Hi, we need the lead model for next year's solar-powered robot kit, the one that builds twelve ways from one set. It's for children of ten and up, sold under our own brand and made for us by a contract moulder. The lead model is a monkey that travels along a taut cord, limbs doing the work, not rolling like a cable car. The kit also has to show water power, so water must move its tail, in plain sight, by at least 15 mm. Lay out only the monkey now, but keep the pieces reusable for the other eleven builds.

It runs on sunlight alone, rated 2 V and 0.2 W in full sun, with no battery, and the child must be able to aim whatever catches the light. I want at least 10 mm a second along our standard 2.6 mm braided cord. Keep it under 150 g, and the body with its limbs under 90 mm across (head and tail not counted), so it can hang beside a window. Children will lean on the water parts with a thumb, so allow for 2 bar in there. They build it with bare hands and one small screwdriver: no glue, no soldering, and no single peg or push-on fit that needs more than 40 N.

We plan 100,000 sets a year and need a factory cost of about 8 dollars, for a shop price near 30. The maker is a plastics moulder who buys in metal and rubber parts. They can't mould two materials into one piece, and they can spare about a minute of bench work per set.

The designer's answer:

**What the sun and the cord allow**

1. **Supply.** 2 V × 100 mA is the whole 0.2 W. Sun at 1,000 W/m² and about 10% yield calls for some 20 cm², so the panel is 47 × 46 mm. It feeds one brushed 6 × 12 mm motor, which takes 75 mA running. A motor on each side would ask for 150 mA, so both sides share one drive.

2. **Load cases.** At 130 g the toy weighs 1.3 N, and one hook must carry all of it. A thumb at 2 bar on a 7.7 mm bore (46.6 mm²) gives 9.3 N on a piston rod.

**Walking on a cord**

3. **Crank and guide link, not a turning arm.** A hook on a plainly turning arm lifts the body as far as it strides. For a 28 mm stride the radius is 14 mm, and 1.3 N × 14 mm = 18 mN·m. With 9 mN·m for seals, pins and gears, that passes the 25 mN·m the drive is rated for. Instead each arm rides on a 5.3 mm crank, and a 15 mm link guides its foot. The hook sits 47 mm above the crank pin and the foot 27.5 mm below it, so the stride is 10.6 × 74.5 / 27.5 = 28.7 mm for about 10.6 mm of lift. Lifting then takes 1.3 × 5.3 = 6.9 mN·m, say 8 with drag.

4. **Four limbs.** Two hooks alone would leave the body free to swing about its one point of support. The front pair is opposed within one 15° tooth and does the carrying. The rear pair steadies, with its cranks 60° apart.

5. **Hooks that find the cord.** Each hook is a roof over the middle plane. Its finger runs 10 mm past the plane and falls by 30°, its shank by 34°, so the cord slides up into the throat.

**From 6,500 rpm to 20**

6. **Reduction.** A 9-tooth pinion drives a 36-tooth crown gear, then come three 39:9 spur stages: 4 × 4.33³ = 325. At 65% efficiency, 0.12 mN·m becomes 25 mN·m at 20 rpm. The worst of a turn needs 8 for the hooks, 5 for the oiled seals and glands, and 4 for pins and side gears: 17 in all. With one spur stage fewer, 75:1 gives about 6.

7. **Across the body.** The last gear sits on a 2.5 mm steel hexagon through the case. A 24-tooth disc on each end drives two 12-tooth idlers, and these drive the crank discs at shaft speed. The thumb's 9.3 N works back through the levers at about 10 mm of stroke per radian, so the shaft can see 0.1 N·m. That is some 32 MPa of shear if one lever takes it all: easy for steel (yields near 120), too near the limit for plastic (near 40).

8. **Plain bearings.** Sixteen ball bearings for cranks and idlers, at even 10 cents each, would take 1.60 of the 8 dollars. Moulded pins and studs must stay within the 4 mN·m allowed, which is still to be measured.

**Water to the tail**

9. **Levers before the cylinder.** The drive disc's stud has a 5 mm throw, which alone gives a 10 mm stroke. A 7.5 mm throw would just reach 15, with nothing left for a bubble of air. Two levers, 15 mm to the link and 31.5 mm to the rod, raise the stroke to 19.7 mm. The master barrel rocks about 7° on trunnions. The slave has the same bore, so it follows stroke for stroke, and its rod carries the tail.

10. **Barrels and seals.** Clear polycarbonate shows the water. With a 1.25 mm wall, 2 bar gives 0.2 × 3.85 / 1.25 = 0.6 MPa. As two materials can't be moulded together, the silicone seal is a separate cup that snaps on the piston's knob. A cross-shaped gland in each cap keys the rod, so the tail's weight can't roll it.

**A head that looks for the sun**

11. The panel lies on top of the head, which tilts and turns on two pins. An O-ring of 2 mm section, squeezed into each 1.5 mm gap, is to hold the setting. The tail is set on sprung split pins.

**Making it**

- **ABS, injection moulded:** case, arms, hooks, levers, brackets, rods, head and tail. It is stiff and takes colour. Beams are hollowed to 1.1 mm rims and a 1.5 mm floor. Most open straight; slides are kept for cross holes and sockets.
- **Acetal, injection moulded:** gears, discs, pins, pistons and caps, which slide or spring.
- **Polycarbonate, injection moulded:** the two barrels, parted along the axis, with bore and nipple cored by slides.
- **Pressed silicone:** piston seals, stripped from the mould.
- **Cold-headed stainless steel:** the drive shaft, with its collar upset in the same blow.
- **Bought:** motor, panel with soldered leads, spring terminals, plugs, two 2 × 24 mm gear pins, three 2.2 × 8 mm screws, hose, O-rings and cord.
- **Both sides alike:** hooks, guide links, idlers and discs serve near and far, which saves cavities.
- **Pressed pegs** have a core that clears the hole and four ribs that crush, so moulding scatter changes the push little.

**Wires and water lines**

- One red and one black lead leave through a notch in the case seam, loop behind the head and plug into the springs. Swapped plugs reverse the toy.
- A 165 mm silicone hose joins the nipples and bends as the master rocks.

**Order of building**

1. The factory presses the output gear on the shaft, which takes an estimated 90 N, and the pinion on the motor. These are the two bench jobs.
2. Lay neck beam, rear plug, rail, pins, gears, motor and shaft in the far half; close it with three screws.
3. Fit idlers and crank discs, phased tooth by tooth, then drive discs, links and levers.
4. Oil the seals, fit the slave cylinder, pin the tail's knuckle and rocker to its rod, swing the master's rod into the levers, and add the brackets. Fill with water and join the hose without air.
5. Add limbs, tail, neck and head; plug in; hang it on the cord.

To reopen the case, work back through these steps. The drive discs' crushed ribs grip less at each refit. Over twelve builds that stays open: test the wear, and add a catch if needed.

**Check against the brief**

- **Speed, 10 mm/s:** to be tested. Two strides a turn at 20 rpm give 19 mm/s at most; I estimate 17.
- **2 V, 0.2 W, no battery:** no battery is fitted; the panel's 0.216 W at 10% yield is too close, and must be measured.
- **Tail, 15 mm:** 19.7 mm by geometry; to be tested with real filling.
- **2.6 mm cord:** met; the throat's radius is 2.0 mm.
- **Under 150 g:** estimated 130 g, to be weighed.
- **Under 90 mm across:** met, 78 mm over the pin heads.
- **2 bar:** met for the barrel walls: at most about 1.3 MPa, in the floor, against a yield near 60. Seals, gears, linkage and the hose's grip are to be tested.
- **Aiming:** met for reach. The head tilts through 115°, and turns through 228° once leaned forward, less when upright. The O-rings' hold is to be tested.
- **40 N:** to be tested. I estimate 35 N a peg and 36 N a drive disc; pieces with several pegs must be worked in one peg at a time. Snaps and hose ends aren't estimated yet.
- **No glue or soldering, one screwdriver:** met.
- **A minute of bench work:** two pressed joints, to be timed.
- **Other eleven builds:** beams share 4 mm holes, many at 7.7 mm pitch; the builds are still to be laid out.
- **8 dollars:** not costed; to be priced at 100,000 sets a year. One motor, plain bearings, shared pieces and no circuit board serve it.
- **Ten and up:** toy-safety tests (EN 71, ASTM F963) are still to be done.

**Weak spots still open**

- Dry seals raise the demand to 25 mN·m, the whole rating, so oiling matters: an oil that lasts, and suits silicone and polycarbonate, must be chosen.
- The rear hooks lift off for part of each turn and skid, and the body pitches by an estimated 8° each way.
- The rear fingers pass with only about 2 mm between them, yet a throat has 3 mm of play and spring, so they can touch. A new rear crank angle must be worked out for this, the skidding and the pitching.
- Head and tail have no stops, and can be set in the way of a moving limb. Stops for both must be designed.

design.py (build123d, millimetres) builds the pieces and their assembly, and ends with product, the parts list, where each made piece names the folder of its shop programs. Its other words: bodies: what moves as one, the first standing still; joins: how the copies of a body hold; joints: a tree, each at 0 in the pose drawn; after: joints that move first; holds_by: the pair that keeps a setting, or hand, or load; flexible: thin and springy; stops: copies that meet at the end of a range; loops: pins that close a linkage; couples: gears, screws, belts and cables; cables: drawn only; order: each copy with the way it comes from, and how far; show: about six seconds of the product at work; stands: false if it is held, hung or bolted down; mounted: what a wall, door or bench holds; tube: a soft hose that may be pinched shut; prop: only held or worked on; slings: cloth or cord fast to two bodies; in_place: wound, tied or threaded where it sits; yearly: how many are made in a year; spec: the ratings, loads, sizes and flows of such a product; turn: leaves its place by turning; drives: what moves each axis; tools: tool points with their payload; tolerances: datums, sizes and fits that matter, by piece. Part 1 of 3:

FILE: design.py
"""Solar hydraulic monkey: the rope-climbing build of a 12-in-1 snap-together kit."""
from functools import cache
from math import acos, atan2, cos, degrees, dist, hypot, pi, radians, sin, tan

from build123d import *

# The far side mirrors the near one
# Side pieces are drawn as seen from the near side, the drive shaft at the origin, Z outward from the middle plane.
HEIGHT = 56.7  # drive shaft above the floor

# The kit's building system
HOLE, BOSS, PITCH = 4.0, 6.4, 7.7
BEAM_W, BEAM_T, RIM, WALL = 7.5, 5.0, 1.1, 1.5
DRAFT, CORE_DRAFT, SHUT_OFF = 1.0, 0.6, 3.0
PLAY, LEAD, PEG_L, SMALL_HOLE = 0.2, 0.3, 4.4, 2.0
CRUSH, SNUG = 0.16, 0.02  # how tight the ribs of a pressed peg are, and the flats of a hexagon socket
PIN_PLAY = 0.1  # of the limbs' pins and the gears' bearings, across and along
GAP, SPACER = 1.5, 9.0  # between two pinned faces: at a collar, at a spacer
COLLAR, BARB, HEAD_L, HEAD_TIP, HEAD_ROOM, SLIT = 5.4, 4.6, 1.4, 3.6, 5.0, 1.2
RIDGE, RIDGE_L, RIDGE_BARB, WIDE_SLIT = 4.3, 1.2, 4.9, 1.6  # of a friction pin
STUD, STUD_BARB, STUD_L, STUD_CORE, STUD_SLIT, STUD_ROOM, BARB_W = 4.6, 5.4, 5.2, 2.2, 1.16, 6.0, 2.4
STUD_BORE = STUD + PLAY

# Layers, from the middle plane outward
CASE_Z, RECESS_Z = 16.0, 11.0
DISC_Z, DISC_T = CASE_Z + GAP, 7.0
ARM_Z = DISC_Z + DISC_T + GAP
LINK_Z = ARM_Z + BEAM_T + GAP
STANDOFF_Z = LINK_Z - SPACER
IDLER_Z, IDLER_FLANGE_T = CASE_Z + PLAY, 0.9
TEETH_Z, FLANGE_Z, DRIVE_FACE_Z = 17.7, 21.4, 23.0
ROD_LINK_Z, ROD_LINK_T, ROD_LINK_THIN = DRIVE_FACE_Z + PLAY, 6.0, 1.8
ELBOW_Z = ROD_LINK_Z + ROD_LINK_THIN + PLAY

# Side gears and linkages
SIDE_MODULE, DISC_TEETH, IDLER_TEETH, SIDE_SHIFT = 0.9, 24, 12, 0.15
DISC_D, DISC_FACE_D, IDLER_D, SPARE_R = 23.2, 19.5, 12.9, 6.7
SHAFT = (0, 0)
CRANKS = {"front": (-27, 13.5), "rear": (27, 13.5)}
THROW, DRIVE_THROW = 5.3, 5.0
ARM_L, LINK_L, ROD_LINK_L, HOOK_Y = 27.5, 15.0, 17.5, 22.8
LINK_PIVOTS = {end: (x + 15.3, y - ARM_L) for end, (x, y) in CRANKS.items()}
LEVER_PIVOT, LEVER_L, ELBOW = (17.7, -12.2), 31.5, (-15.0, -0.6)
LEVER_END_Z, LEVER_TOP_Z = 12.0, 23.0
DRIVE_ANGLE = -52
# The builder sets each crank by its pin, tooth by tooth. The front pair carries the toy, and is opposed within a tooth; the rear pair steadies it.
CRANK_ANGLES = {("near", "front"): -92, ("far", "front"): 103, ("near", "rear"): 0, ("far", "rear"): -60}
HOOK_RISE, HOOK_T, HOOK_TIP_T, HOOK_WEB, HOOK_BACK, HOOK_KNEE = 24.2, 6.6, 3.6, 1.6, 6.0, 10.5
FINGER_REACH, FINGER_DROOP, SHANK_DROOP = 10.0, 30, 34  # the finger runs on past the middle plane; both sides fall away from the throat
ROOF_T, ROOF_SPAN, ROOF_BEVEL, THROAT_R = 2.6, 13.0, 15, 2.0
KEY_W, KEY_T, KEY_R, KEY_L, KEY_BARB = 1.6, 0.9, 3.7, 4.1, 0.4  # the hook's key, which is also its catch

# Gear case
CASE_FRONT, CASE_REAR, CASE_BOTTOM, CASE_STEP, CASE_BACK = -35.7, 45.5, -14.0, -7.6, 18.7
RECESS_CORNER = (30, 8.2)
CREST_Z, CREST_H = (4.0, 6.5), 1.0  # the two ribs beside the seam, over the back and the rump
SCREWS = [(0, 16.8), (34.5, -3.4), (-31.2, -10.1)]
SCREW_D, SCREW_L, SCREW_PILOT, SCREW_ROOM, SCREW_BOSS = 2.2, 8, 1.65, 4.6, 7.0
DOWELS = [(11, 12), (24, -1.5)]
POSTS = [(42.2, 3.8), (42.2, 3.8 - PITCH)]
BRACKET_POST = (-22.5, -30.8)
BRACKET_PEGS = [(-22.5, -2.4), (-17, -10)]
RAIL_LUGS, RAIL_HOLES, RAIL_SPAN, RAIL_T, RAIL_TOP = (-24, -7), (-31.5, -15), (-35.3, -2), 2.8, CASE_BOTTOM - 0.1
TONGUE_W, TOP_TONGUE_X, FRONT_TONGUE_Y, LEAD_NOTCH_Y = 6.0, -12.4, 4.0, 10.4
TAIL_LUG_Y, TAIL_LUG_END, PLUG_W = -4.4, 51.5, 10.0

# Reduction, 325 to 1
MODULE, PINION_TEETH, CROWN_TEETH, WHEEL_TEETH, SHIFT, PINION_ADDENDUM = 0.5, 9, 36, 39, 0.45, 0.9
STAGE = WHEEL_TEETH / PINION_TEETH
CENTRES = MODULE * (PINION_TEETH + WHEEL_TEETH) / 2 - PIN_PLAY / 2  # set close: with all play taken up, the contact ratio is still 1.2
AXLE_D, AXLE_L, AXLE_BOSS, HUB = 2.0, 24, 4.4, 10.0
AXLE_SEAT, GEAR_BORE = AXLE_D + PIN_PLAY / 2, AXLE_D + PIN_PLAY
AXLE_ROOM = AXLE_L + 0.7  # between the floors of an axle's two seats: the case shuts on the longest ISO 2338 pin
WHEEL_T, SMALL_T, HUB_T = 1.6, 3.8, 0.5
CROWN_Z, CROWN_T, CROWN_TIP_Z, CROWN_R = -4.5, 1.4, -1.95, (9.0, 10.0)
SECOND_Z = 3.1
THIRD_Z = SECOND_Z + WHEEL_T + 2 * HUB_T
OUTPUT_Z, OUTPUT_T, JOURNAL, JOURNAL_Z = 9.1, 2.0, 5.6, 12.3
HEX, HEX_L, SHAFT_COLLAR, SHAFT_COLLAR_T, GUIDE_D, GUIDE_BORE = 2.5, 43.2, 4.4, 0.8, 6.0, 3.3
HEX_CORNER = 0.6 * HEX
HEX_RIBS, HEX_GRIP = (30, 150, 270), 3.5  # the flats of a socket that carry a rib, and the length of those in a drive disc
MOTOR_D, MOTOR_L, MOTOR_SHAFT, PINION_L, PINION_GAP = 6.0, 12.0, 1.0, 3.0, 1.0
PINION_BORE = MOTOR_SHAFT - 0.05  # a press fit over its whole tolerance
CRADLE_X, CRADLE_W = (-23.4, -30.8), 8.2

# Hydraulics
BARREL_D, BORE, BARREL_FRONT, BARREL_FLOOR = 10.2, 7.7, -4.7, 1.3
MASTER, MASTER_L, SLAVE, SLAVE_L = (-31.5, -37.6), 42.0, (-31.5, -22.7), 36.0
TRUNNION_D, TRUNNION_Z = 7.0, 11.0
NIPPLE_D, NIPPLE_BORE, NIPPLE_ROOT, NIPPLE_END = 3.6, 1.4, -8.5, -14.0
CAP_D, CAP_L, CAP_T, CATCH_BACK, CATCH_W = 12.4, 6.8, 1.3, 2.8, 2.4
CAP_FLARE = (0.45, 0.25)  # how far the cap's bore opens toward its mouth, between the lugs and over them
ROD_D, ROD_RIB, ROD_SPIGOT, SPIGOT_L = 4.4, 1.4, 2.8, 6.0
PISTON_L, SEAL_L, SEAL_D, KNOB, KNOB_NECK = 10.2, 3.6, 8.0, 3.8, 2.6
SEAL_WAIST = 1.9
MASTER_ROD_L, SLAVE_ROD_L, SLAVE_EYE_X = 31.8, 48.5, 31.5
NECK_FLATS = 2.9  # of the T head
HOSE_D, HOSE_BORE = 4.5, 2.5
HOSE_WAY = [(-61, 1, -41.5), (-80, 6, -50), (-98, 13, -50), (-110, 17, -38), (-104.5, 17, -24), (-88, 12, -17.5), (-66, 3, -20)]

# Tail
TAIL_ROLL, ROCKER_ANGLE, TAIL_ANGLE = 23, -33, -81
ROLL_X, SOCKET_L = -14.4, 8.0  # the friction pin between the slave's rod and the tail's knuckle, from the knuckle's eye
ROD_EYE_Y, ROCKER_L, ROCKER_PIN = 2.5, 26.0, (23.4, 4.8)
TAIL_SHORT, TAIL_BEND, TAIL_HOLES = 23.0, -66, (0, 9.2, 21, 34.5, 43.5)

# Neck and head: X to the head's right, Y to its back, Z up
NECK_Y, NECK_T, NECK_END, NECK_PEGS = -3.5, 5.6, -54.2, (-42.8, -42.8 - PITCH)
NECK_GRIP = NECK_T - HEAD_L - PIN_PLAY / 2
BLOCK_T, BLOCK_W, BLOCK_START = 6.4, 7.0, -39.3
RING_BORE, RING_CORD, RING_SEAT = 5.5, 2.0, 9.0  # the neck's friction rings
TILT_AT = (-65.0, NECK_Y + NECK_T / 2 + GAP + BLOCK_T / 2)
HEAD_TILT, HEAD_TURN, HEAD_PITCH = 28, -21.5, 16
TURN_AT, NECK_ARM_L = (0, 9.5), 3 * PITCH  # the head turns behind the neck's block, and reaches forward over it
BAR_END, BAR_FOOT, FOOT_PEGS = 34.0, -2.0, (-PITCH / 2, PITCH / 2)
TRAY_AT, TRAY_W, TRAY_L, DECK, TRAY_PARTING = (8, 23.4), 53.0, 54.0, -1.0, -3.5
SIDE_X, SIDE_PEGS = 28.2, (19.7, 19.7 - PITCH)
PANEL_W, PANEL_L, PANEL_T = 47.0, 46.0, 3.0
RIM_PEG, RIM_PEGS = 1.6, [(8, 25), (21, 25), (23.8, -24.9)]
SOCKET_Z, STALK_AT, NOSE_AT, NOSE_L = -7.5, (16, -22.3), (3.8, -22.3), 20.3
EYE_D, EYE_T, EYE_Z, EYE_FRONT, EYE_SPLAY, PUPIL_D, LID_T = 19.0, 6.5, -19.4, 20.5, 5, 12.0, 1.2
LID_D, LID_DEPTH, LID_RISE, LID_EDGE = 21.6, 7.5, 1.8, 4.5
EYE_HUB, LID_PEGS, LID_PEG = 10.0, [(-3.7, 6.3), (3.7, 6.3)], 1.4
TERMINAL_AT, TERMINAL_SEAT, LEAD_SLOT, PANEL_LEAD_Y = (13.3, 29.8, -7.9), 3.0, 1.6, 17
SPRING_D, SPRING_WIRE, SPRING_L, SPRING_ROOM = 3.0, 0.3, 7.5, 3.6
PLUG_PIN, PLUG_PIN_L, PLUG_KNEE, PLUG_LEAN, PLUG_L = 2.6, 4.0, 1.0, 56, 9.5
CORD_D = 2.6
CORD_WAY = [(-116, 75.1), (-79, 66), (-52, 58.4), (-39, 54.6), (-28, 53.8), (0, 54), (32, 54.4), (71, 55.8)]
LEAD_D, LEAD_GRIP, WATER_D = 0.8, 0.7, 1.2
# The leads hang in slack loops behind the head, long enough for its whole range
BLACK_LOOP = [("body", (-43, 3, 11.8), (-1, 0.7, 0)), ("body", (-54, 15, 9), (-0.7, 1, 0)), ("body", (-57, 22, 17), (0.3, 0, 1)),
              ("body", (-47.5, 17, 24.5), (1, -0.5, 0.7)), ("body", (-36.8, 14, 36), (0, 0.2, 1)), ("head", (-50, 20, 47.3), (-1, 0.6, 0.45)),
              ("head", (-61.5, 27.5, 50.8), (-1, 0.35, -0.1))]
RED_LOOP = [("body", (-43, 1, 10.5), (-1, 0.5, -0.1)), ("body", (-56, 16, 2), (-0.6, 1, -0.4)), ("body", (-63, 36, 4), (-0.2, 1, 0.8)),
            ("head", (-65, 39, 24), (-0.3, 0, 1)), ("head", (-72, 37.5, 36), (-1, 0, 0.55)), ("head", (-82.5, 37, 38), (-1, -0.2, -0.2))]


# Geometry of the linkages

def polar(origin, radius, angle):
    return origin[0] + radius * cos(radians(angle)), origin[1] + radius * sin(radians(angle))


def heading(a, b):
    return degrees(atan2(b[1] - a[1], b[0] - a[0]))


def turned(point, angle, origin=(0, 0)):
    return polar(origin, hypot(*point), heading((0, 0), point) + angle)


def meet(a, ra, b, rb, side):
    """The point ra from a and rb from b, left (1) or right (-1) of the way from a to b."""
    d = dist(a, b)
    return polar(a, ra, heading(a, b) + side * degrees(acos((ra**2 + d**2 - rb**2) / (2 * ra * d))))


def in_mesh(at, teeth, mate_at, mate_teeth, mate_angle, near=0):
    """The angle closest to near at which a gear's teeth lie in the gaps of its mate."""
    line, step = heading(mate_at, at), 360 / teeth
    angle = line + 180 + step / 2 - (mate_angle - line) * mate_teeth / teeth
    return angle + step * round((near - angle) / step)


def pitched(y, z):
    """A point of the tray's side, seen from the cross bar."""
    return turned((y, z), HEAD_PITCH, TRAY_AT)


SIDE_CENTRES = SIDE_MODULE * (DISC_TEETH + IDLER_TEETH) / 2
IDLERS = {end: meet(SHAFT, SIDE_CENTRES, at, SIDE_CENTRES, -1) for end, at in CRANKS.items()}
AXLE_A = polar(SHAFT, CENTRES, 145)
AXLE_B = polar(AXLE_A, CENTRES, 227)
MOTOR_AT = (AXLE_A[0] - CROWN_R[1] - PINION_GAP, AXLE_A[1])
CASE_STUDS = [(IDLERS["front"], 90), (IDLERS["rear"], 90)]


# Sketches

def filled(edges):
    face = Face(Wire(edges))
    return Sketch([face if face.normal_at().Z > 0 else -face])


def outline(*corners):
    """A face through corners (x, y), or (x, y, radius) where they are rounded."""
    runs = []
    for before, corner, after in zip(corners[-1:] + corners[:-1], corners, corners[1:] + corners[:1]):
        p = Vector(corner[:2])
        if len(corner) == 2:
            runs.append([p])
            continue
        a, b = (Vector(before[:2]) - p).normalized(), (Vector(after[:2]) - p).normalized()
        half, radius = acos(a.dot(b)) / 2, corner[2]
        runs.append([p + a * (radius / tan(half)), p + (a + b).normalized() * (radius / sin(half) - radius), p + b * (radius / tan(half))])
    edges = []
    for run, following in zip(runs, runs[1:] + runs[:1]):
        if len(run) == 3:
            edges.append(Edge.make_three_point_arc(*run))
        if (following[0] - run[-1]).length > 1e-6:
            edges.append(Edge.make_line(run[-1], following[0]))
    return filled(edges)


def circles(d, *centres):
    with BuildSketch() as sketch:
        with Locations(*centres):
            Circle(d / 2)
    return sketch.sketch


def box(x0, x1, y0, y1, radius=None):
    corner = (radius,) if radius else ()
    return outline((x0, y0, *corner), (x1, y0, *corner), (x1, y1, *corner), (x0, y1, *corner))


def slot(a, b, width):
    with BuildSketch() as sketch:
        with Locations(((a[0] + b[0]) / 2, (a[1] + b[1]) / 2)):
            SlotCenterToCenter(dist(a, b), width, rotation=heading(a, b))
    return sketch.sketch


def inset(shape, by):
    with BuildSketch() as sketch:
        add(shape)
        offset(amount=-by)
    return sketch.sketch


def hexagon(across):
    with BuildSketch() as sketch:
        RegularPolygon(across / 2, 6, major_radius=False)
    return sketch.sketch


def gear(module, teeth, shift=0.0, addendum=1.0):
    """Involute teeth, 20 degrees, thinned by a tenth of the module; one tooth points along X."""
    pitch = module * teeth / 2
    base, tip, root = pitch * cos(radians(20)), pitch + module * (addendum + shift), pitch - module * (1.25 - shift)
    involute = lambda r: tan(acos(min(base / r, 1))) - acos(min(base / r, 1))
    half = lambda r: degrees((pi / 2 + 2 * shift * tan(radians(20)) - 0.1) / teeth + involute(pitch) - involute(r))
    foot = max(base, root + 0.25 * module)
    flank = (foot, (foot + tip) / 2, tip)
    step, toe = 360 / teeth, half(foot) + degrees(0.15 * module / root)
    edges = []
    for middle in [k * step for k in range(teeth)]:
        for way in (-1, 1):
            edges.append(Edge.make_three_point_arc(*[polar(SHAFT, r, middle + way * half(r)) for r in flank]))
            edges.append(Edge.make_line(polar(SHAFT, foot, middle + way * half(foot)), polar(SHAFT, root, middle + way * toe)))
        edges.append(Edge.make_line(polar(SHAFT, tip, middle - half(tip)), polar(SHAFT, tip, middle + half(tip))))
        edges.append(Edge.make_line(polar(SHAFT, root, middle + toe), polar(SHAFT, root, middle + step - toe)))
    return filled(edges)


# Features, each added to the part that is being built

def prism(sketch, z0, z1, taper=DRAFT):
    """The sketch drawn from z0 to z1, narrowing on its way."""
    way, solids = Vector(0, 0, z1 - z0), []
    for face in sketch.faces():
        solid = Solid.extrude(Pos(0, 0, z0) * face, way)
        walls = [f for f in solid.faces() if abs(f.normal_at().Z) < 0.5]
        solids.append(solid.draft(walls, Plane((0, 0, z0), z_dir=way), taper) if taper else solid)
    return solids


def pad(sketch, z0, z1, taper=DRAFT):
    add(prism(sketch, z0, z1, taper))


def pocket(sketch, z0, z1, taper=DRAFT):
    add(prism(sketch, z0, z1, taper), mode=Mode.SUBTRACT)


def slab(sketch, z0, z1, parting=None):
    """A body that is drafted both ways from its parting plane."""
    parting = (z0 + z1) / 2 if parting is None else parting
    add(prism(sketch, parting, z0) + prism(sketch, parting, z1))


def bore(d, z0, z1, *centres):
    pocket(circles(d, *centres), z0, z1, 0)


def eye(d, narrow, wide, *centres):
    """Holes that are d across at one end and open with draft toward the other."""
    pocket(circles(d, *centres), narrow, wide, -CORE_DRAFT)


def turning(profile, start=(0, 0, 0), way=(0, 0, 1), mode=Mode.ADD):
    """A round feature from its half section, (radius, length along way)."""
    frame = Plane(start, z_dir=way)
    revolve(Plane(start, x_dir=frame.x_dir, z_dir=-frame.y_dir) * outline(*profile), Axis(start, way), mode=mode)


def peg(start, way, d, length=PEG_L, sunk=0.0, taper=0.0):
    tip = d / 2 - length * tan(radians(taper))
    turning([(0, -sunk), (d / 2, -sunk), *([(d / 2, 0)] if sunk and taper else []), (tip, length - LEAD), (tip - LEAD, length), (0, length)], start, way)


def ribbed_peg(start, way, hole=HOLE, length=PEG_L, sunk=0.0, taper=0.0):
    """A peg that a hand presses in with some 35 N: its eight-sided core is clear of the hole even at the moulding's limits, and only four ribs crush"""
    crest, core = (hole + CRUSH) / 2, (hole - PIN_PLAY) / 2
    with BuildPart() as ribbed:
        pad(outline(*[polar(SHAFT, core, 22.5 + 45 * k) for k in range(8)]), -sunk, length, taper)
        pad(outline(*[polar(SHAFT, crest, 90 * k) for k in range(4)]), -sunk, length, taper / 2)
        turning([(0, -sunk), (crest + 0.1, -sunk), (crest + 0.1, length - 3 * LEAD), (0.9 * core - LEAD / 2, length), (0, length)], mode=Mode.INTERSECT)
    add(Plane(start, z_dir=way, x_dir=(1, 0, 0) if way[2] else (0, 0, 1)) * ribbed.part)


def socket(start, way, d=HOLE, depth=BEAM_T):
    turning([(0, -1), (d / 2, -1), (d / 2, depth), (0, depth)], start, way, Mode.SUBTRACT)


def lead_in(start, way, d):
    """A chamfer at the mouth of a hole."""
    turning([(0, 0), (d / 2 + LEAD, 0), (d / 2, LEAD), (0, LEAD)], start, way, Mode.SUBTRACT)


def beam(shape, holes, open_z, face_z, ribs=None):
    """A kit beam: flat on one side, on the other a rim and a boss round each hole."""
    slab(shape, open_z, face_z)
    hollow = inset(shape, RIM) - circles(BOSS, *holes)
    hollow = hollow - ribs if ribs else hollow
    pocket(Sketch([f for f in hollow.faces() if f.area > 2]), open_z, face_z + (WALL if face_z < open_z else -WALL))
    bore(HOLE, open_z, face_z, *holes)


def stud_window(at, angle, z, wall):
    """The steel that comes through the wall and forms the underside of a stud's barbs."""
    return prism(Pos(*at) * Rot(0, 0, angle) * box(-BARB_W / 2 - 0.4, BARB_W / 2 + 0.4, -3.55, 3.55), z - wall, z + STUD_L, SHUT_OFF)


def stud_slit():
    return box(-STUD, STUD, -STUD_SLIT / 2, STUD_SLIT / 2) + circles(STUD_CORE, SHAFT)


def split_stud(at, angle, z, wall=WALL):
    """A pivot that an eye snaps over, on a wall whose face is at z; the slit lies at angle."""
    place, top, r = Pos(*at) * Rot(0, 0, angle), z + STUD_L + HEAD_L, STUD / 2
    with BuildPart() as stud:
        turning([(0, z - wall), (r, z - wall), (r, z + STUD_L), (STUD_BARB / 2, z + STUD_L), (STUD_BARB / 2, z + STUD_L + LEAD), (r - LEAD, top), (0, top)])
        add(prism(box(-BARB_W / 2, BARB_W / 2, -STUD, STUD), z - wall, top, 0), mode=Mode.INTERSECT)
        turning([(0, z - wall), (r - 0.02, z - wall), (r - 0.1, top - 2 * LEAD), (r - LEAD, top), (0, top)])
        pocket(stud_slit(), top, z, CORE_DRAFT)
    add(stud_window(at, angle, z, wall), mode=Mode.SUBTRACT)  # windows under the barbs
    add(place * stud.part)


def mirrored(piece, about=Plane.XY):
    with BuildPart() as part:
        mirror(piece, about)
    return part.part


# Pins

def split_pin(gap, heads=(-1, 1), grip=BEAM_T, barb=BARB, slit=SLIT, ridge=None):
    """A pin along X with a collar in the middle; each end is a slit, barbed head or a plain journal.
    A barb is the pin's own round set off to one side, so it fills the hole when its leg is bent in by the catch alone; the tips stay apart."""
    r, shoulder, neck = (HOLE - PIN_PLAY) / 2, (gap - PIN_PLAY) / 2, gap / 2 + grip + PIN_PLAY / 2
    tip, rise = neck + HEAD_L, barb / 2 - r
    shank, journal = [(r, neck), (0, neck)], [(r, tip - LEAD), (r - LEAD, tip), (0, tip)]
    left, right = ([(COLLAR / 2, shoulder), (r, shoulder), *(shank if way in heads else journal)] for way in (-1, 1))
    with BuildPart() as pin:
        turning([(radius, -x) for radius, x in left[::-1]] + right, way=(1, 0, 0))
        for way in heads:
            for side in (-1, 1):
                turning([(0, neck), (r, neck), (r, neck + LEAD), (HEAD_TIP / 2 - rise, tip), (0, tip)], (0, side * rise, 0), (way, 0, 0))
                if ridge:
                    foot = neck - RIDGE_L
                    turning([(0, foot - 2 * LEAD), (r - LEAD, foot - 2 * LEAD), (r, foot), (r, neck), (0, neck)], (0, side * (ridge / 2 - r), 0), (way, 0, 0))
            pocket(slot((way * (shoulder - LEAD + slit / 2), 0), (way * (tip + 1), 0), slit), -COLLAR, COLLAR, 0)
        if gap > GAP:
            for side in (-1, 1):
                pocket(slot((2.4 - shoulder, 0), (shoulder - 2.4, 0), 2), side * COLLAR / 2, side * 0.6)
    return pin.part


def make_pivot_pin():
    return split_pin(GAP)


def make_spacer_pin():
    return split_pin(SPACER, heads=(-1,))  # the journal in the bracket


def make_friction_pin():
    """Drawn free: a ridge under each head bends the legs in, and they press on the hole with 3 N each."""
    return split_pin(GAP, barb=RIDGE_BARB, slit=WIDE_SLIT, ridge=RIDGE)


def make_neck_peg():
    """A short pin whose heads lie sunk; its legs are thinner, to bend as far."""
    return split_pin(GAP, grip=NECK_GRIP, slit=WIDE_SLIT)


def make_friction_ring():
    """O-ring, drawn free; round a pin's collar it is squeezed by a quarter, and keeps a joint of the neck set"""
    with BuildPart() as part:
        Torus((RING_BORE + RING_CORD) / 2, RING_CORD / 2)
    return part.part


# Gear case

RUMP = [(38, 20.5, 20), (24, 26.5, 9), (16.2, CASE_BACK)]


def case_outline():
    rump = [(x - CREST_H * way, y - CREST_H, *radius) for (x, y, *radius), way in zip(RUMP, (1, 0, -0.4))]
    return outline((CASE_FRONT, CASE_BOTTOM, 3), (12.2, CASE_BOTTOM), (14, -17.6, 3), (23.4, -17.6, 4), (24.6, CASE_STEP, 2), (CASE_REAR, CASE_STEP, 0.6),
                   (CASE_REAR, 7, 4), *rump, (6, CASE_BACK - CREST_H), (-4.5, 25.6, 22), (-26, 24.2, 14), (CASE_FRONT, 13, 9))


def crest_outline():
    return outline((CASE_REAR - 0.2, 9.3), *RUMP, (3.5, CASE_BACK), (3.5, 9.3)) - inset(case_outline(), 0.6)


def under_crest():
    return prism(inset(outline((CASE_REAR, 9), *RUMP, (3.5, CASE_BACK), (3.5, 9)), -0.5) - inset(case_outline(), 0.3), 0, CREST_Z[0], SHUT_OFF)


def under_tail_lug():
    return prism(box(CASE_REAR - 0.4, TAIL_LUG_END + 0.4, TAIL_LUG_Y - 3.4, TAIL_LUG_Y + 3.4), 0, PLUG_W / 2, SHUT_OFF)


def rim_notches():
    """Ways through the seam: for the neck, the rear plug, the rail's lugs, and the leads, which the halves pinch."""
    notches = [(box(CASE_FRONT - 1, CASE_FRONT + 2, NECK_Y - NECK_T / 2 - 0.25, NECK_Y + NECK_T / 2 + 0.25), BEAM_W / 2 + 0.1),
               (box(CASE_REAR - 2, CASE_REAR + 1, TAIL_LUG_Y - 1.5, TAIL_LUG_Y + 1.5), 2.1),
               (box(CASE_FRONT - 1, CASE_FRONT + 2.5, LEAD_NOTCH_Y - 1.1, LEAD_NOTCH_Y + 1.1), LEAD_GRIP / 2),
               *[(box(lug - 1.65, lug + 1.65, CASE_BOTTOM - 1, CASE_BOTTOM + 2), 2.1) for lug in RAIL_LUGS]]
    return [solid for shape, depth in notches for solid in prism(shape, 0, depth, SHUT_OFF)]


@cache
def case_half():
    """What both halves share: the shell, its studs, posts, sockets and notches."""
    x, y = RECESS_CORNER
    with BuildPart() as recess_room:
        pad(box(x - WALL, CASE_REAR + 9, -20, y + WALL), CASE_Z, RECESS_Z - WALL)
    with BuildPart() as room:
        pad(inset(case_outline(), WALL), 0, CASE_Z - WALL)
        add(recess_room.part, mode=Mode.SUBTRACT)
    with BuildPart() as half:
        pad(case_outline(), 0, CASE_Z)
        pocket(box(x, CASE_REAR + 9, -20, y, 1), CASE_Z, RECESS_Z)
        add(room.part, mode=Mode.SUBTRACT)
        pad(crest_outline(), *CREST_Z)
        pad(circles(BOSS, *CRANKS.values(), *BRACKET_PEGS) + circles(JOURNAL + 2.8, SHAFT), CASE_Z - WALL, CASE_Z - BEAM_T + 0.5)
        pad(circles(BOSS - 0.4, *CRANKS.values()), CASE_Z - WALL, CASE_Z - BEAM_T)
        pocket(circles(JOURNAL + 4, SHAFT), CASE_Z - BEAM_T, JOURNAL_Z, 0)
        eye(HOLE - PIN_PLAY / 2, CASE_Z - BEAM_T, CASE_Z, *CRANKS.values())  # the kit's size at half its depth
        pocket(circles(HOLE, *BRACKET_PEGS), CASE_Z, CASE_Z - BEAM_T, CORE_DRAFT)
        eye(JOURNAL + PIN_PLAY, JOURNAL_Z, CASE_Z, SHAFT)
        for at, angle in CASE_STUDS:
            split_stud(at, angle, CASE_Z)
        peg((*LEVER_PIVOT, CASE_Z), (0, 0, 1), STUD + 0.05, STUD_L, taper=CORE_DRAFT)
        pocket(Pos(*LEVER_PIVOT) * Rot(0, 0, 45) * stud_slit(), CASE_Z + STUD_L, CASE_Z + WALL, CORE_DRAFT)
        for at in POSTS:
            ribbed_peg((*at, RECESS_Z), (0, 0, 1), HOLE, BEAM_T - PLAY, taper=CORE_DRAFT)
        eye(SMALL_HOLE - 0.1, RECESS_Z, CASE_Z, *POSTS)
        pad(box(CASE_REAR - 1, TAIL_LUG_END, TAIL_LUG_Y - 3, TAIL_LUG_Y + 3), PLUG_W / 2, PLUG_W / 2 + 2.5)
        pad(circles(BEAM_W, SCREWS[0]), CASE_Z - WALL, CASE_Z + 4)
        pad(circles(SCREW_BOSS - 0.4, SCREWS[1]), RECESS_Z, CASE_Z - 1)
        add(under_tail_lug() + under_crest(), mode=Mode.SUBTRACT)
        add(rim_notches(), mode=Mode.SUBTRACT)
    return half.part


def screw_floors():
    """Each screw with the height of the wall that its tube hangs from."""
    return zip(SCREWS, (CASE_Z - WALL, RECESS_Z - WALL, CASE_Z - WALL))


def axle_boss(at, end):
    """From the side wall in to the height end; its drafted seat holds the axle closely at the very end"""
    pad(circles(AXLE_BOSS, at), CASE_Z - WALL, end, CORE_DRAFT)


def motor_cradle(shapes):
    """Ribs from the side wall to the seam, with a half-round seat for the motor"""
    pad(Sketch() + shapes, CASE_Z - WALL, 0, CORE_DRAFT)
    turning([(0, -0.05), (MOTOR_D / 2, -0.05), (MOTOR_D / 2, MOTOR_L + 0.05), (0, MOTOR_L + 0.05)], (*MOTOR_AT, 0), (-1, 0, 0), Mode.SUBTRACT)


def cradle_rib(x, start=-CRADLE_W / 2):
    return box(x - 0.8, x + 0.8, MOTOR_AT[1] + start, MOTOR_AT[1] + CRADLE_W / 2)


def motor_clamp():
    """Near half: a rib over each end of the motor, whose pips crush and press it into the far seats. The front one stops short of the second gear"""
    motor_cradle([cradle_rib(CRADLE_X[0], 0.6), cradle_rib(CRADLE_X[1])])
    for x, lean in zip(CRADLE_X, (30, 0)):
        way = Vector(0, sin(radians(lean)), cos(radians(lean)))
        turning([(0, -0.1), (0.15, -0.1), (0.5, 0.3), (0.5, 0.5), (0, 0.5)], Vector(x, MOTOR_AT[1], 0) + way * (MOTOR_D / 2), way)


def motor_seat():
    """Far half: two seats, a stop behind the motor and cheeks before its face"""
    x, y = MOTOR_AT
    cheeks = [box(CRADLE_X[0], x + 0.8, y + way * 2, y + way * CRADLE_W / 2) for way in (-1, 1)]
    motor_cradle([*map(cradle_rib, CRADLE_X), *cheeks, box(CASE_FRONT + WALL - 0.4, CRADLE_X[1], y - CRADLE_W / 2, y - 1.2)])


def shaft_guide():
    """A tube in the far half, open toward the gears.
    The drive shaft stands in it on its collar while the case is closed, and runs clear of it after"""
    floor, end = JOURNAL_Z - LEAD, SHAFT_COLLAR_T + PLAY - OUTPUT_Z
    pad(circles(JOURNAL + 2.7, SHAFT), JOURNAL_Z, floor - 1.2)
    pad(circles(GUIDE_D, SHAFT), floor - 1.2, end, CORE_DRAFT)
    bore(JOURNAL + PIN_PLAY, floor, JOURNAL_Z, SHAFT)
    eye(GUIDE_BORE, floor, end, SHAFT)
    pocket(Rot(0, 0, heading(SHAFT, AXLE_A)) * box(1.2, GUIDE_D, -GUIDE_D, GUIDE_D), end, 0.5 - CROWN_Z, CORE_DRAFT)


def tongues(margin, thick):
    """Where the seam's two clips lie, on the top and the front."""
    w = TONGUE_W / 2 + margin
    return box(TOP_TONGUE_X - w, TOP_TONGUE_X + w, 24.2, 25.1 + thick) + box(CASE_FRONT - thick, CASE_FRONT + 0.8, FRONT_TONGUE_Y - w, FRONT_TONGUE_Y + w)


def seam_clips():
    """Each half carries its share of the two raised clips on the seam."""
    pad(tongues(1, 1.3), 0, 5)  # their catches
    pocket(tongues(0, 2) - tongues(0, 0.85), 5, 0)


AXLE_TOP = CASE_Z - 1.2


def make_near_case():
    with BuildPart() as part:
        add(case_half())
        seam_clips()
        for at, floor in screw_floors():
            pad(circles(SCREW_BOSS, at), floor, 0, CORE_DRAFT)
            pocket(circles(SCREW_ROOM + 0.2, at), CASE_Z + 4, WALL, CORE_DRAFT)
        bore(SCREW_D + PLAY, 0, WALL, *SCREWS)
        axle_boss(AXLE_A, THIRD_Z + HUB_T + WHEEL_T + SMALL_T + PLAY)
        axle_boss(AXLE_B, SECOND_Z + HUB_T + WHEEL_T + SMALL_T + PLAY)
        eye(AXLE_SEAT, AXLE_TOP, SECOND_Z, AXLE_A, AXLE_B)
        for at, z in ((AXLE_A, THIRD_Z), (AXLE_B, SECOND_Z)):
            lead_in((*at, z + HUB_T + WHEEL_T + SMALL_T + PLAY), (0, 0, 1), AXLE_SEAT + PLAY)
        motor_clamp()
        pad(circles(AXLE_BOSS, *DOWELS), CASE_Z - WALL, 0, CORE_DRAFT)
        pocket(circles(SMALL_HOLE + 0.25, *DOWELS), 0, 11, CORE_DRAFT)
    return part.part


def make_far_case():
    with BuildPart() as part:
        add(case_half())
        seam_clips()
        for at, floor in screw_floors():
            pad(circles(SCREW_BOSS, at), floor, 0, CORE_DRAFT)
            pocket(circles(SCREW_ROOM + 0.2, at), CASE_Z + 4, SCREW_L, CORE_DRAFT)
        eye(SCREW_PILOT, SCREW_L, 0, *SCREWS)
        shaft_guide()
        axle_boss(AXLE_A, -CROWN_Z)  # the crown runs on this face, where the motor's pinion pushes it
        axle_boss(AXLE_B, -SECOND_Z + PLAY)
        pocket(Pos(*AXLE_B) * Rot(0, 0, heading(AXLE_B, AXLE_A)) * box(0.7, 3, -3, 3), -SECOND_Z, -CROWN_Z, CORE_DRAFT)  # room for the crown's rim
        eye(AXLE_SEAT, AXLE_ROOM - AXLE_TOP, -SECOND_Z, AXLE_A, AXLE_B)
        motor_seat()
        pad(circles(AXLE_BOSS - 0.4, *DOWELS), CASE_Z - WALL, 0, CORE_DRAFT)
        for at in DOWELS:
            peg((*at, 0), (0, 0, -1), SMALL_HOLE, 2.5)
        mirror(about=Plane.XY, mode=Mode.REPLACE)
    return part.part


def make_rear_plug():
    """The coupling block between the case's rear lugs; Z is up."""
    with BuildPart() as part:
        block = box(0.1, TAIL_LUG_END + 1.4 - CASE_REAR, -PLUG_W / 2 + 0.1, PLUG_W / 2 - 0.1, 0.6)
        slab(block, -3.7, 2.4, 0)
        slab(box(-WALL - 0.2, 1, -2, 2) + box(-WALL - 1.4, -WALL - 0.15, -4, 4), -1.3, 1.3)
        bore(HOLE, -4, 3, (3.7, 0))
    return part.part


# Reduction

def make_motor_can():
    with BuildPart() as part:
        turning([(0, -MOTOR_L), (MOTOR_D / 2, -MOTOR_L, 0.3), (MOTOR_D / 2, 0, 0.3), (MOTOR_SHAFT / 2 + 0.03, 0), (MOTOR_SHAFT / 2 + 0.03, -1),
                 (2.3, -1), (2.3, 2 - MOTOR_L), (0, 2 - MOTOR_L)])
    return part.part


def make_motor_rotor():
    with BuildPart() as part:
        turning([(0, 2.1 - MOTOR_L), (2.2, 2.1 - MOTOR_L), (2.2, -1.1), (MOTOR_SHAFT / 2, -1.1), (MOTOR_SHAFT / 2, PINION_GAP + PINION_L), (0, PINION_GAP + PINION_L)])
    return part.part


def pinion_teeth():
    return gear(MODULE, PINION_TEETH, SHIFT, PINION_ADDENDUM)


def wheel_teeth():
    return gear(MODULE, WHEEL_TEETH, -SHIFT)


def make_motor_pinion():
    """Pressed on until it is flush with the shaft's end."""
    with BuildPart() as part:
        pad(pinion_teeth(), 0, PINION_L, 0)
        bore(PINION_BORE, 0, PINION_L, SHAFT)
        turning([(0, 0), (0.65, 0), (0.4, 0.25), (0, 0.25)], mode=Mode.SUBTRACT)
    return part.part


def crown_tooth_section(radius):
    """The rack tooth that the motor's pinion rolls on at this radius of the crown."""
    roll = radius * PINION_TEETH / CROWN_TEETH
    angle = acos(MODULE * PINION_TEETH / 2 * cos(radians(20)) / roll)
    pinion = 2 * roll * ((pi / 2 + 2 * SHIFT * tan(radians(20)) - 0.1) / PINION_TEETH + tan(radians(20)) - radians(20) - tan(angle) + angle)
    half = lambda depth: (2 * pi * radius / CROWN_TEETH - pinion - 0.1) / 2 + (depth - roll) * tan(angle)
    root, tip = -CROWN_Z - CROWN_T, -CROWN_TIP_Z
    low = min(half(root), 0.45 * 2 * pi * radius / CROWN_TEETH)
    return Plane.YZ.offset(radius) * outline((-low, CROWN_T), (low, CROWN_T), (half(tip), -CROWN_Z - tip), (-half(tip), -CROWN_Z - tip))


def make_crown_gear():
    with BuildPart() as tooth:
        loft([crown_tooth_section(r) for r in CROWN_R], ruled=True)
    with BuildPart() as part:
        pad(circles(HUB, SHAFT), 0, LEAD, 0)
        pad(circles(2 * CROWN_R[1] + 0.15, SHAFT), LEAD, CROWN_T, 0)
        with PolarLocations(0, CROWN_TEETH):
            add(tooth.part)
        pad(circles(6.5, SHAFT), CROWN_T, SECOND_Z - CROWN_Z - 0.5)
        pad(pinion_teeth(), SECOND_Z - CROWN_Z - 0.5, THIRD_Z - CROWN_Z - PIN_PLAY, 0)
        bore(GEAR_BORE, 0, THIRD_Z - CROWN_Z, SHAFT)
    return part.part


def make_compound_gear():
    with BuildPart() as part:
        pad(circles(HUB, SHAFT), 0, HUB_T, 0)
        pad(wheel_teeth(), HUB_T, HUB_T + WHEEL_T, 0)
        pad(pinion_teeth(), HUB_T + WHEEL_T, HUB_T + WHEEL_T + SMALL_T, 0)
        bore(GEAR_BORE, 0, HUB_T + WHEEL_T + SMALL_T, SHAFT)
    return part.part


def hexagon_mouth(z):
    pocket(hexagon(HEX + 0.5), z, z + 0.5, 40)


def hexagon_socket(z0, z1):
    """A tight seat for the shaft, led in at z0; ribs on three of its flats crush"""
    across = HEX - SNUG
    pocket(hexagon(across) - circles(0.6, *[polar(SHAFT, (across - CRUSH) / 2 + 0.3, angle) for angle in HEX_RIBS]), z0, z1, 0)
    hexagon_mouth(z0)


def push_on_socket(z0, z1):
    """Slides over the shaft from z0, so the journal round it keeps its size; a hand crushes the three sharp ribs at its floor"""
    flats, crest = hexagon(HEX + PIN_PLAY / 2), (HEX - CRUSH) / 2
    rib = outline((crest, 0), (crest + LEAD, -LEAD), (crest + LEAD, LEAD))
    pocket(flats, z0, z1 - HEX_GRIP, 0)
    pocket(flats - [Rot(0, 0, angle) * rib for angle in HEX_RIBS], z1 - HEX_GRIP, z1, 0)
    hexagon_mouth(z0)


def make_output_gear():
    top = JOURNAL_Z - PLAY - OUTPUT_Z
    with BuildPart() as part:
        pad(circles(JOURNAL, SHAFT), 0, top, 0)
        pad(wheel_teeth(), 0, OUTPUT_T, 0)
        hexagon_socket(0, top)
    return part.part


def shaft_section(r):
    """Half of the drive shaft, with a chamfer at each end."""
    end, under = HEX_L / 2, OUTPUT_Z - SHAFT_COLLAR_T
    return [(0, -end), (r - 0.4, -end), (r, 0.4 - end), (r, under), (SHAFT_COLLAR / 2, under), (SHAFT_COLLAR / 2, OUTPUT_Z), (r, OUTPUT_Z), (r, end - 0.4),
            (r - 0.4, end), (0, end)]


def make_drive_shaft():
    """A hexagon with a collar, up to which the output gear is pressed."""
    with BuildPart() as part:
        pad(hexagon(HEX), -HEX_L / 2, HEX_L / 2, 0)
        pad(circles(SHAFT_COLLAR, SHAFT), OUTPUT_Z - SHAFT_COLLAR_T, OUTPUT_Z, 0)
        turning(shaft_section(HEX_CORNER), mode=Mode.INTERSECT)
    return part.part


def make_gear_axle():
    """ISO 2338 pin."""
    with BuildPart() as part:
        turning([(0, 0), (0.8, 0), (AXLE_D / 2, 0.2), (AXLE_D / 2, AXLE_L - 0.2), (0.8, AXLE_L), (0, AXLE_L)])
    return part.part


def make_case_screw():
    """Pan-head tapping screw."""
    with BuildPart() as part:
        turning([(0, -SCREW_L), (0.2, -SCREW_L), (SCREW_D / 2, 1.76 - SCREW_L), (SCREW_D / 2, 0), (2.1, 0), (2.1, 1.06), (1.4, 1.8), (0, 1.8)])
        pocket(box(-1.1, 1.1, -0.25, 0.25) + box(-0.25, 0.25, -1.1, 1.1), 1.8, 0.8, 0)
    return part.part


# Side gears, at their distance from the middle plane

def disc_gear():
    pad(gear(SIDE_MODULE, DISC_TEETH, -SIDE_SHIFT), TEETH_Z, FLANGE_Z, 0)


def make_drive_disc():
    with BuildPart() as part:
        disc_gear()
        turning([(0, FLANGE_Z), (DISC_D / 2, FLANGE_Z), (DISC_D / 2, DRIVE_FACE_Z, 0.5), (0, DRIVE_FACE_Z)])
        pocket(circles(16.6, SHAFT), TEETH_Z, DRIVE_FACE_Z - WALL)
        pad(circles(JOURNAL + 0.19, SHAFT), DRIVE_FACE_Z - WALL, JOURNAL_Z, CORE_DRAFT)
        pad(box(-3.6, -2, -0.7, 0.7) + box(-0.7, 0.7, -3.6, 3.6), DRIVE_FACE_Z - WALL, CASE_Z + PLAY)  # thrust ribs
        split_stud((DRIVE_THROW, 0), 0, DRIVE_FACE_Z)
        push_on_socket(JOURNAL_Z, HEX_L / 2)
        pocket(hexagon(HEX - 0.7), JOURNAL_Z, DRIVE_FACE_Z, 0)  # leaves a shoulder, which stops on the shaft's end and keeps the thrust ribs off the case
        pocket(hexagon(3.6), DRIVE_FACE_Z, DRIVE_FACE_Z - 0.5)
    return part.part


def make_crank_disc():
    face, crank, spares = DISC_Z + DISC_T, (THROW, 0), [(0, SPARE_R), (0, -SPARE_R)]
    with BuildPart() as part:
        disc_gear()
        turning([(0, FLANGE_Z), (DISC_D / 2, FLANGE_Z), (DISC_D / 2, FLANGE_Z + 1.2, 0.4), (DISC_FACE_D / 2 + 0.3, FLANGE_Z + 1.4),
                 (DISC_FACE_D / 2, face, 0.6), (0, face)])
        pocket(circles(16.8, SHAFT), TEETH_Z, face - WALL)
        pad(circles(BOSS + 0.6, SHAFT) + circles(BOSS + 0.2, crank), face - WALL, face - BEAM_T)
        pad(circles(5.7, SHAFT), face - BEAM_T, DISC_Z, 0)
        bore(HOLE, DISC_Z, face, SHAFT, crank)
        bore(HOLE - 0.2, face - WALL, face, *spares)
        bore(HEAD_ROOM, DISC_Z + BEAM_T, face, SHAFT)
    return part.part


def make_idler():
    top = CASE_Z + STUD_L - PLAY
    with BuildPart() as part:
        pad(circles(IDLER_D + 0.1, SHAFT), IDLER_Z, IDLER_Z + IDLER_FLANGE_T, 0)
        pad(gear(SIDE_MODULE, IDLER_TEETH, SIDE_SHIFT), IDLER_Z + IDLER_FLANGE_T, top - 0.4, 0)
        pad(circles(7.6, SHAFT), top - 0.4, top, 0)
        bore(STUD_BORE, IDLER_Z, top, SHAFT)
    return part.part


# Arms, hooks and links; an arm's origin is its crank pin

ARM_HOLES = [(0, -ARM_L), (0, 0), (0, HOOK_Y - PITCH), (0, HOOK_Y)]
KEY_RIB = box(-2.6, 2.6, HOOK_Y - PITCH, HOOK_Y)


def keyway():
    """Under the hook's hole, with a ledge near the outer face for the key's barb"""
    w = (KEY_W + PLAY) / 2
    pocket(box(-w, w, HOOK_Y - KEY_R - 0.05, HOOK_Y), 0, BEAM_T, 0)
    pocket(box(-w, w, HOOK_Y - KEY_R - KEY_BARB - PLAY, HOOK_Y), KEY_L - PLAY / 2, BEAM_T, 0)


@cache
def make_near_front_arm():
    r = 3.6
    shape = outline((r, HOOK_Y + r, r), (-r, HOOK_Y + r, r), (-r, 12.5, 4), (-7.4, 5, 10), (-7.9, -21.5, 9), (-2.2, -ARM_L - r, 3), (r, -ARM_L - r, r))
    with BuildPart() as part:
        beam(shape, ARM_HOLES, BEAM_T, 0, KEY_RIB)
        keyway()
        peg((r, 5.5 - ARM_L, BEAM_T / 2), (1, 0, 0), 2.5, 4, 0.5)
    return part.part


def make_far_front_arm():
    return mirrored(make_near_front_arm())


@cache
def make_near_rear_arm():
    r = 3.8
    shape = outline((-PITCH - r, HOOK_Y + r, r), (-PITCH - r, 13.3, r), (-r, 5.9, 1), (-r, -ARM_L - r, r), (r, -ARM_L - r, r), (r, -17.7, 3), (7, -10.2, 10),
                    (7, 16.5, 4), (2.6, HOOK_Y + r, r))
    spares = [(0, PITCH - ARM_L), (-PITCH, HOOK_Y), (-PITCH, HOOK_Y - PITCH)]
    with BuildPart() as part:
        beam(shape, ARM_HOLES + spares, 0, BEAM_T, KEY_RIB)
        keyway()
    return part.part


def make_far_rear_arm():
    return mirrored(make_near_rear_arm())


def make_hook():
    """X runs from the arm's inner face toward the cord, Y up from the peg. Shank and finger form a roof over the middle plane:
    wherever the cord meets it, it slides up into the throat. The limb's play and spring, 3 mm at the throat, are a third of the finger's reach.
    Each side of the roof lies parallel to the opposite hook's, so the two nest as they pass; should they graze, their bevels ride over each other."""
    flat, steep, ridge = tan(radians(FINGER_DROOP)), tan(radians(SHANK_DROOP)), HOOK_RISE + 0.4  # the slopes would meet above the rounded throat
    under = lambda x: (x, ridge - (ARM_Z - x) * (steep if x < ARM_Z else -flat))
    over = lambda x: (x, ridge + ROOF_T - (ARM_Z - x) * (flat if x < ARM_Z else -steep))
    root, tip = ARM_Z - ROOF_SPAN, ARM_Z + FINGER_REACH
    shank = outline((0, -4.3), (5.5, -4.3, 1), (5.5, 3, 2), (*under(HOOK_KNEE), 3), under(root), over(root), (*over(HOOK_BACK), 2), (0, 4.5))
    roof = outline(under(root - 1.2), (*under(ARM_Z), THROAT_R), under(tip), over(tip), (*over(ARM_Z), THROAT_R), over(root - 1.2))
    wedge = outline(*[(y, way * t / 2) for way in (1, -1) for y, t in [(-5, HOOK_T), (4, HOOK_T), (HOOK_RISE, HOOK_TIP_T)][::way]])
    bays = Sketch() + [outline((1.5, 4.6), (4.9, 4.2), (6.2, 7.6), (3.9, 9)), outline((4.5, 10.1), (6.7, 8.7), (9.6, 15), (9.3, 16.2), (6.9, 14.8))]
    with BuildPart() as part:
        slab(shank, -HOOK_T / 2, HOOK_T / 2)
        extrude(Plane.YZ * wedge, tip + 1, both=True, mode=Mode.INTERSECT)
        for way in (-1, 1):
            pad(roof, 0, way * HOOK_TIP_T / 2, ROOF_BEVEL)
            pocket(bays, way * HOOK_T / 2, way * HOOK_WEB / 2)
            pad(circles(HOLE + 0.1, (2.75, 0)), way * HOOK_T / 2, way * (HOOK_T / 2 + 4.2))
            bore(2.2, way * 0.7, way * HOOK_T * 2, (2.75, 0))
        ribbed_peg((0, 0, 0), (-1, 0, 0), sunk=0.3)
        pad(outline((0.3, KEY_T - KEY_R), (-BEAM_T, KEY_T - KEY_R), (-BEAM_T, 0.1 - KEY_R), (-KEY_L - PLAY, -KEY_R - KEY_BARB), (-KEY_L, -KEY_R - KEY_BARB),
                    (-KEY_L, -KEY_R), (0.3, -KEY_R)), -KEY_W / 2, KEY_W / 2, 0)
    return part.part


def make_guide_link():
    """Its origin is the pivot on the body."""
    r, end, nub = 3.85, -LINK_L - 10.7, -8.6
    with BuildPart() as part:
        beam(outline((r, -r, r), (r, r, r), (end, r, 1.4), (end, -r, 1.4)), [(0, 0), (-LINK_L, 0), (-LINK_L - 6.9, 0)], 0, BEAM_T)
        for way in (-1, 1):
            slab(circles(2.8, (nub, way * 5.4)) + box(nub - 0.6, nub + 0.6, way * (r - 0.5), way * 5.4), 0, BEAM_T)
    return part.part


# From the drive disc to the master cylinder

ROD_LINK_STUD = ((0, -ROD_LINK_L), 97)


@cache
def make_near_drive_link():
    """Its origin is the eye on the drive disc; its stud is at -Y."""
    shape = outline((-5.4, 5.1, 5), (-6.5, -8, 20), (-5.4, -ROD_LINK_L - 4.2, 4.4), (4.2, -ROD_LINK_L - 4.2, 4.2), (6.2, -6, 20), (5, 5.1, 4.6))
    upper = box(-9, 9, 4.8 - ROD_LINK_L, 9)
    with BuildPart() as part:
        pad(shape, 0, ROD_LINK_T)
        pocket(box(-9, 9, -ROD_LINK_L - 6, 4.8 - ROD_LINK_L), ROD_LINK_T, ROD_LINK_THIN)
        pocket(inset(shape & upper, 1.3) & box(-9, 9, -ROD_LINK_L, -4.2), 0, ROD_LINK_T - WALL)
        eye(STUD_BORE, 0, ROD_LINK_T, SHAFT)
        bore(STUD_ROOM, STUD_L - 2 * PLAY, ROD_LINK_T, SHAFT)
        split_stud(*ROD_LINK_STUD, ROD_LINK_THIN, ROD_LINK_THIN)
    return part.part


def make_far_drive_link():
    return mirrored(make_near_drive_link())


LEVER_PARTING = CASE_Z + PLAY


def under_elbow():
    return prism(box(ELBOW[0] - 4.7, ELBOW[0] + 4.7, -6.1, ELBOW[1] + 4.7), LEVER_PARTING, ELBOW_Z, SHUT_OFF)

@cache
def make_near_lever():
    """Its origin is the pivot on the case; the rod's head goes in through the slot at -Y."""
    head, spare, z0 = (0, -LEVER_L), (7.9, 0.6 - LEVER_L), LEVER_PARTING
    body = outline((-3.2, 4.3, 3.9), (-8, -9, 25), (-4.2, -27.3), (3.6, -27.3), (5, -15, 30), (4.3, 4.3, 3.9))
    end = outline((-4.2, -24), (-4.2, -35.2, 1), (11.7, -35.2, 3.9), (11.7, -27.2, 3.9), (5.5, -26.5), (3.3, -23))
    knee = outline((ELBOW[0] - 4, -5.3), (ELBOW[0] - 4, -12, 1.5), (-6, -12), (-6, -5.3))
    jaw = (NECK_FLATS + PLAY) / 2
    mouth = outline((-jaw, -LEVER_L), (-jaw, -33.4), (-2.5, -35.4), (2.5, -35.4), (jaw, -33.4), (jaw, -LEVER_L))
    top, end_top, eye_top = LEVER_TOP_Z, LEVER_END_Z + BEAM_T, ELBOW_Z + STUD_L - 2 * PLAY
    with BuildPart() as bridge:
        pad(knee, z0, eye_top)
        extrude(Plane.XZ * outline((-5, top - 1.6), (-5, eye_top + 1), (ELBOW[0] + 3.2, eye_top + 1)), 20, both=True, mode=Mode.SUBTRACT)
    with BuildPart() as part:
        pad(body, z0, top)
        extrude(Plane.YZ * outline((-18, top), (-22, top, 9), (-27.4, end_top + 1), (-28, top + 1), (-18, top + 1)), 10, both=True, mode=Mode.SUBTRACT)
        add(bridge.part)
        pad(outline((-14, -11.5), (-4.5, -25.8), (-4, -11.5)), z0, z0 + 2)
        slab(end, LEVER_END_Z, end_top, z0)
        pad(box(ELBOW[0] - 3.7, ELBOW[0] + 3.7, -6.5, ELBOW[1]) + circles(8, ELBOW), ELBOW_Z, eye_top)
        pad(circles(7.6, ELBOW), eye_top, eye_top + 1.2)
        add(under_elbow(), mode=Mode.SUBTRACT)
        pocket(inset(body, 1.3) & box(-9, 9, -21, -4), z0, top - WALL)
        pocket(box(ELBOW[0] - 2.6, ELBOW[0] + 3, -10.6, -7.3), z0, eye_top - WALL)
        pocket(box(ELBOW[0] + 2.5, -8.3, -10.6, -7.3), z0, top - 0.5)
        eye(STUD_BORE, z0, top, SHAFT)
        eye(STUD_BORE, ELBOW_Z, eye_top, ELBOW)
        bore(STUD_ROOM - 0.4, CASE_Z + STUD_L - PLAY, top, SHAFT)
        bore(STUD_ROOM, eye_top, eye_top + 2, ELBOW)
        for face in (LEVER_END_Z, end_top + 1):
            pocket(circles(HOLE, head, spare) + mouth, z0, face, -CORE_DRAFT)
    return part.part


def make_far_lever():
    return mirrored(make_near_lever())


# Brackets, in their places on the case

def standoff_hole(at, back):
    """The bearing of a spacer pin, as long as its whole journal, and cored out behind."""
    floor = STANDOFF_Z - BEAM_T - HEAD_L
    bore(HOLE, floor, STANDOFF_Z, at)
    eye(HEAD_ROOM, floor, back, at)


@cache
def make_near_cylinder_bracket():
    pivot, top, inner, under = LINK_PIVOTS["front"], CASE_Z + 4, TRUNNION_Z + 0.3, CASE_BOTTOM - 0.1
    toe = [(-26, -22.8, 3), (-41.7, -46, 3.7), (-18.4, -35.8, 3)]
    with BuildPart() as part:
        pad(outline((-17.7, 4, 1), (-22.9, 1.7, 1), (-26, -3, 2), *toe, (-12.7, -19.8, 3), (-13.5, 2, 1)), CASE_Z, top)
        pad(outline((-26, under), *toe, (-4.6, -20, 2), (-4.6, under)), CASE_Z, inner)
        pad(circles(BEAM_W, pivot), CASE_Z, STANDOFF_Z)
        pocket(outline((-24.7, -15.5, 0.5), (-24.7, -24, 3), (-30.3, -32.2, 0.5), (-27, -35, 2), (-26.3, -36.8, 0.5), (-19.4, -34, 2), (-14.1, -19.8, 1),
                       (-16.2, -15.5, 0.5)), inner, top - WALL)
        pocket(outline((-5.9, -15.5, 0.5), (-8, -15.5, 0.5), (-9, -17.8, 1), (-12.2, -18.8, 0.5), (-15.4, -29.8, 0.5), (-5.9, -19.5, 1)), inner, CASE_Z - 1.4)
        pocket(outline((-17.8, 2.6, 0.5), (-20.4, 1.4, 0.5), (-18.8, -2.4, 2), (-21, -5.7, 2), (-24.7, -5.9, 0.5), (-24.7, -13, 0.5), (-20.4, -13, 0.5),
                       (-20, -7, 2), (-14.7, -6.4, 0.5), (-14.8, 1.2, 0.5)), CASE_Z, top - WALL)
        for at in BRACKET_PEGS:
            ribbed_peg((*at, CASE_Z), (0, 0, -1), taper=CORE_DRAFT)
        eye(1.8, top - WALL, CASE_Z - PEG_L, *BRACKET_PEGS)
        standoff_hole(pivot, inner)
        peg((*MASTER, inner), (0, 0, -1), HOLE - 0.15, taper=CORE_DRAFT)
        eye(5.1, inner + WALL, top, MASTER)
        eye(1.7, inner - 3, top, MASTER)
        pad(circles(4.7, BRACKET_POST), top, top + 3)
        bore(2.2, top, top + 3, BRACKET_POST)
    return part.part


def make_far_cylinder_bracket():
    return mirrored(make_near_cylinder_bracket())


REAR_TUBE = (49.4, -19, CASE_Z - BEAM_T / 2)


@cache
def make_near_rear_bracket():
    pivot, z0, x = LINK_PIVOTS["rear"], CASE_Z - BEAM_T, POSTS[0][0]
    shape = outline((x - 3.9, 7.7, 1.5), (x - 3.9, -11), (37.4, -12), (37.4, -19, 3), (54.8, -19), (54.8, -11), (x + 3.9, -11), (x + 3.9, 7.7, 3))
    with BuildPart() as part:
        beam(shape, POSTS + [pivot, (50.4, -15)], z0, CASE_Z, box(36, 56, -20, -10))
        for y in (-19, -12.8):
            slab(box(54, 57.2, y, y + 1.8, 0.5), z0, CASE_Z)
        pad(circles(BEAM_W, pivot), CASE_Z, STANDOFF_Z)
        standoff_hole(pivot, z0)
        turning([(0, -0.5), (3, -0.5), (3, 4.4, 0.4), (HOLE / 2, 4.4), (HOLE / 2, 0.2), (0, 0.2)], REAR_TUBE, (0, -1, 0))
        peg((x - 3.9, POSTS[0][1], REAR_TUBE[2]), (-1, 0, 0), 1.8, 2.5, 0.4)
    return part.part


def make_far_rear_bracket():
    return mirrored(make_near_rear_bracket())


def make_cylinder_rail():
    """Hangs in the case's seam by two lugs and carries the slave barrel"""
    top, r = RAIL_TOP, BEAM_W / 2
    with BuildPart() as part:
        slab(box(*RAIL_SPAN, top - RAIL_T, top, 0.4), -r, r)
        for x in RAIL_LUGS:
            slab(box(x - 1.5, x + 1.5, top - 1, top + WALL + 1) + box(x - 2.8, x + 2.8, top + WALL + 0.25, top + WALL + 1.4), -2, 2)
        for x in RAIL_HOLES:
            socket((x, top - RAIL_T, 0), (0, 1, 0), HOLE, RAIL_T + 1)
    return part.part


# Cylinders; a barrel lies along X with its trunnions along Z

def barrel(length):
    r, n = BARREL_D / 2, NIPPLE_D / 2
    with BuildPart() as part:
        turning([(0, NIPPLE_END), (n - 0.05, NIPPLE_END), (n + 0.2, NIPPLE_END + 1.5), (n, NIPPLE_END + 1.5), (n, NIPPLE_ROOT), (2.5, NIPPLE_ROOT),
                 (2.5, BARREL_FRONT - 0.4), (r, BARREL_FRONT, 1), (r, length - LEAD), (r - LEAD, length), (0, length)], way=(1, 0, 0))
        slab(circles(TRUNNION_D + 0.2, SHAFT), -TRUNNION_Z, TRUNNION_Z)
        for way in (-1, 1):
            pocket(circles(HOLE + 0.1, SHAFT), way * TRUNNION_Z, way * (r + 0.2), CORE_DRAFT)
            catch = length - CATCH_BACK  # the cap's lugs, as snap barbs
            slab(outline((catch, way * (r - 0.5)), (catch, way * (r + 0.5)), (catch + 0.4, way * (r + 0.5)), (catch + 1.7, way * (r - 0.1)),
                         (catch + 1.7, way * (r - 0.5))), -0.9, 0.9)
            peg((length - 9, way * r, 0), (0, way, 0), 1.8, 0.7, 0.4)
        turning([(0, NIPPLE_END), (NIPPLE_BORE / 2, NIPPLE_END), (NIPPLE_BORE / 2, BARREL_FRONT + BARREL_FLOOR), (BORE / 2, BARREL_FRONT + BARREL_FLOOR),
                 (BORE / 2, length - 1), (BORE / 2 + LEAD, length), (0, length)], way=(1, 0, 0), mode=Mode.SUBTRACT)
    return part.part


def make_master_barrel():
    return barrel(MASTER_L)
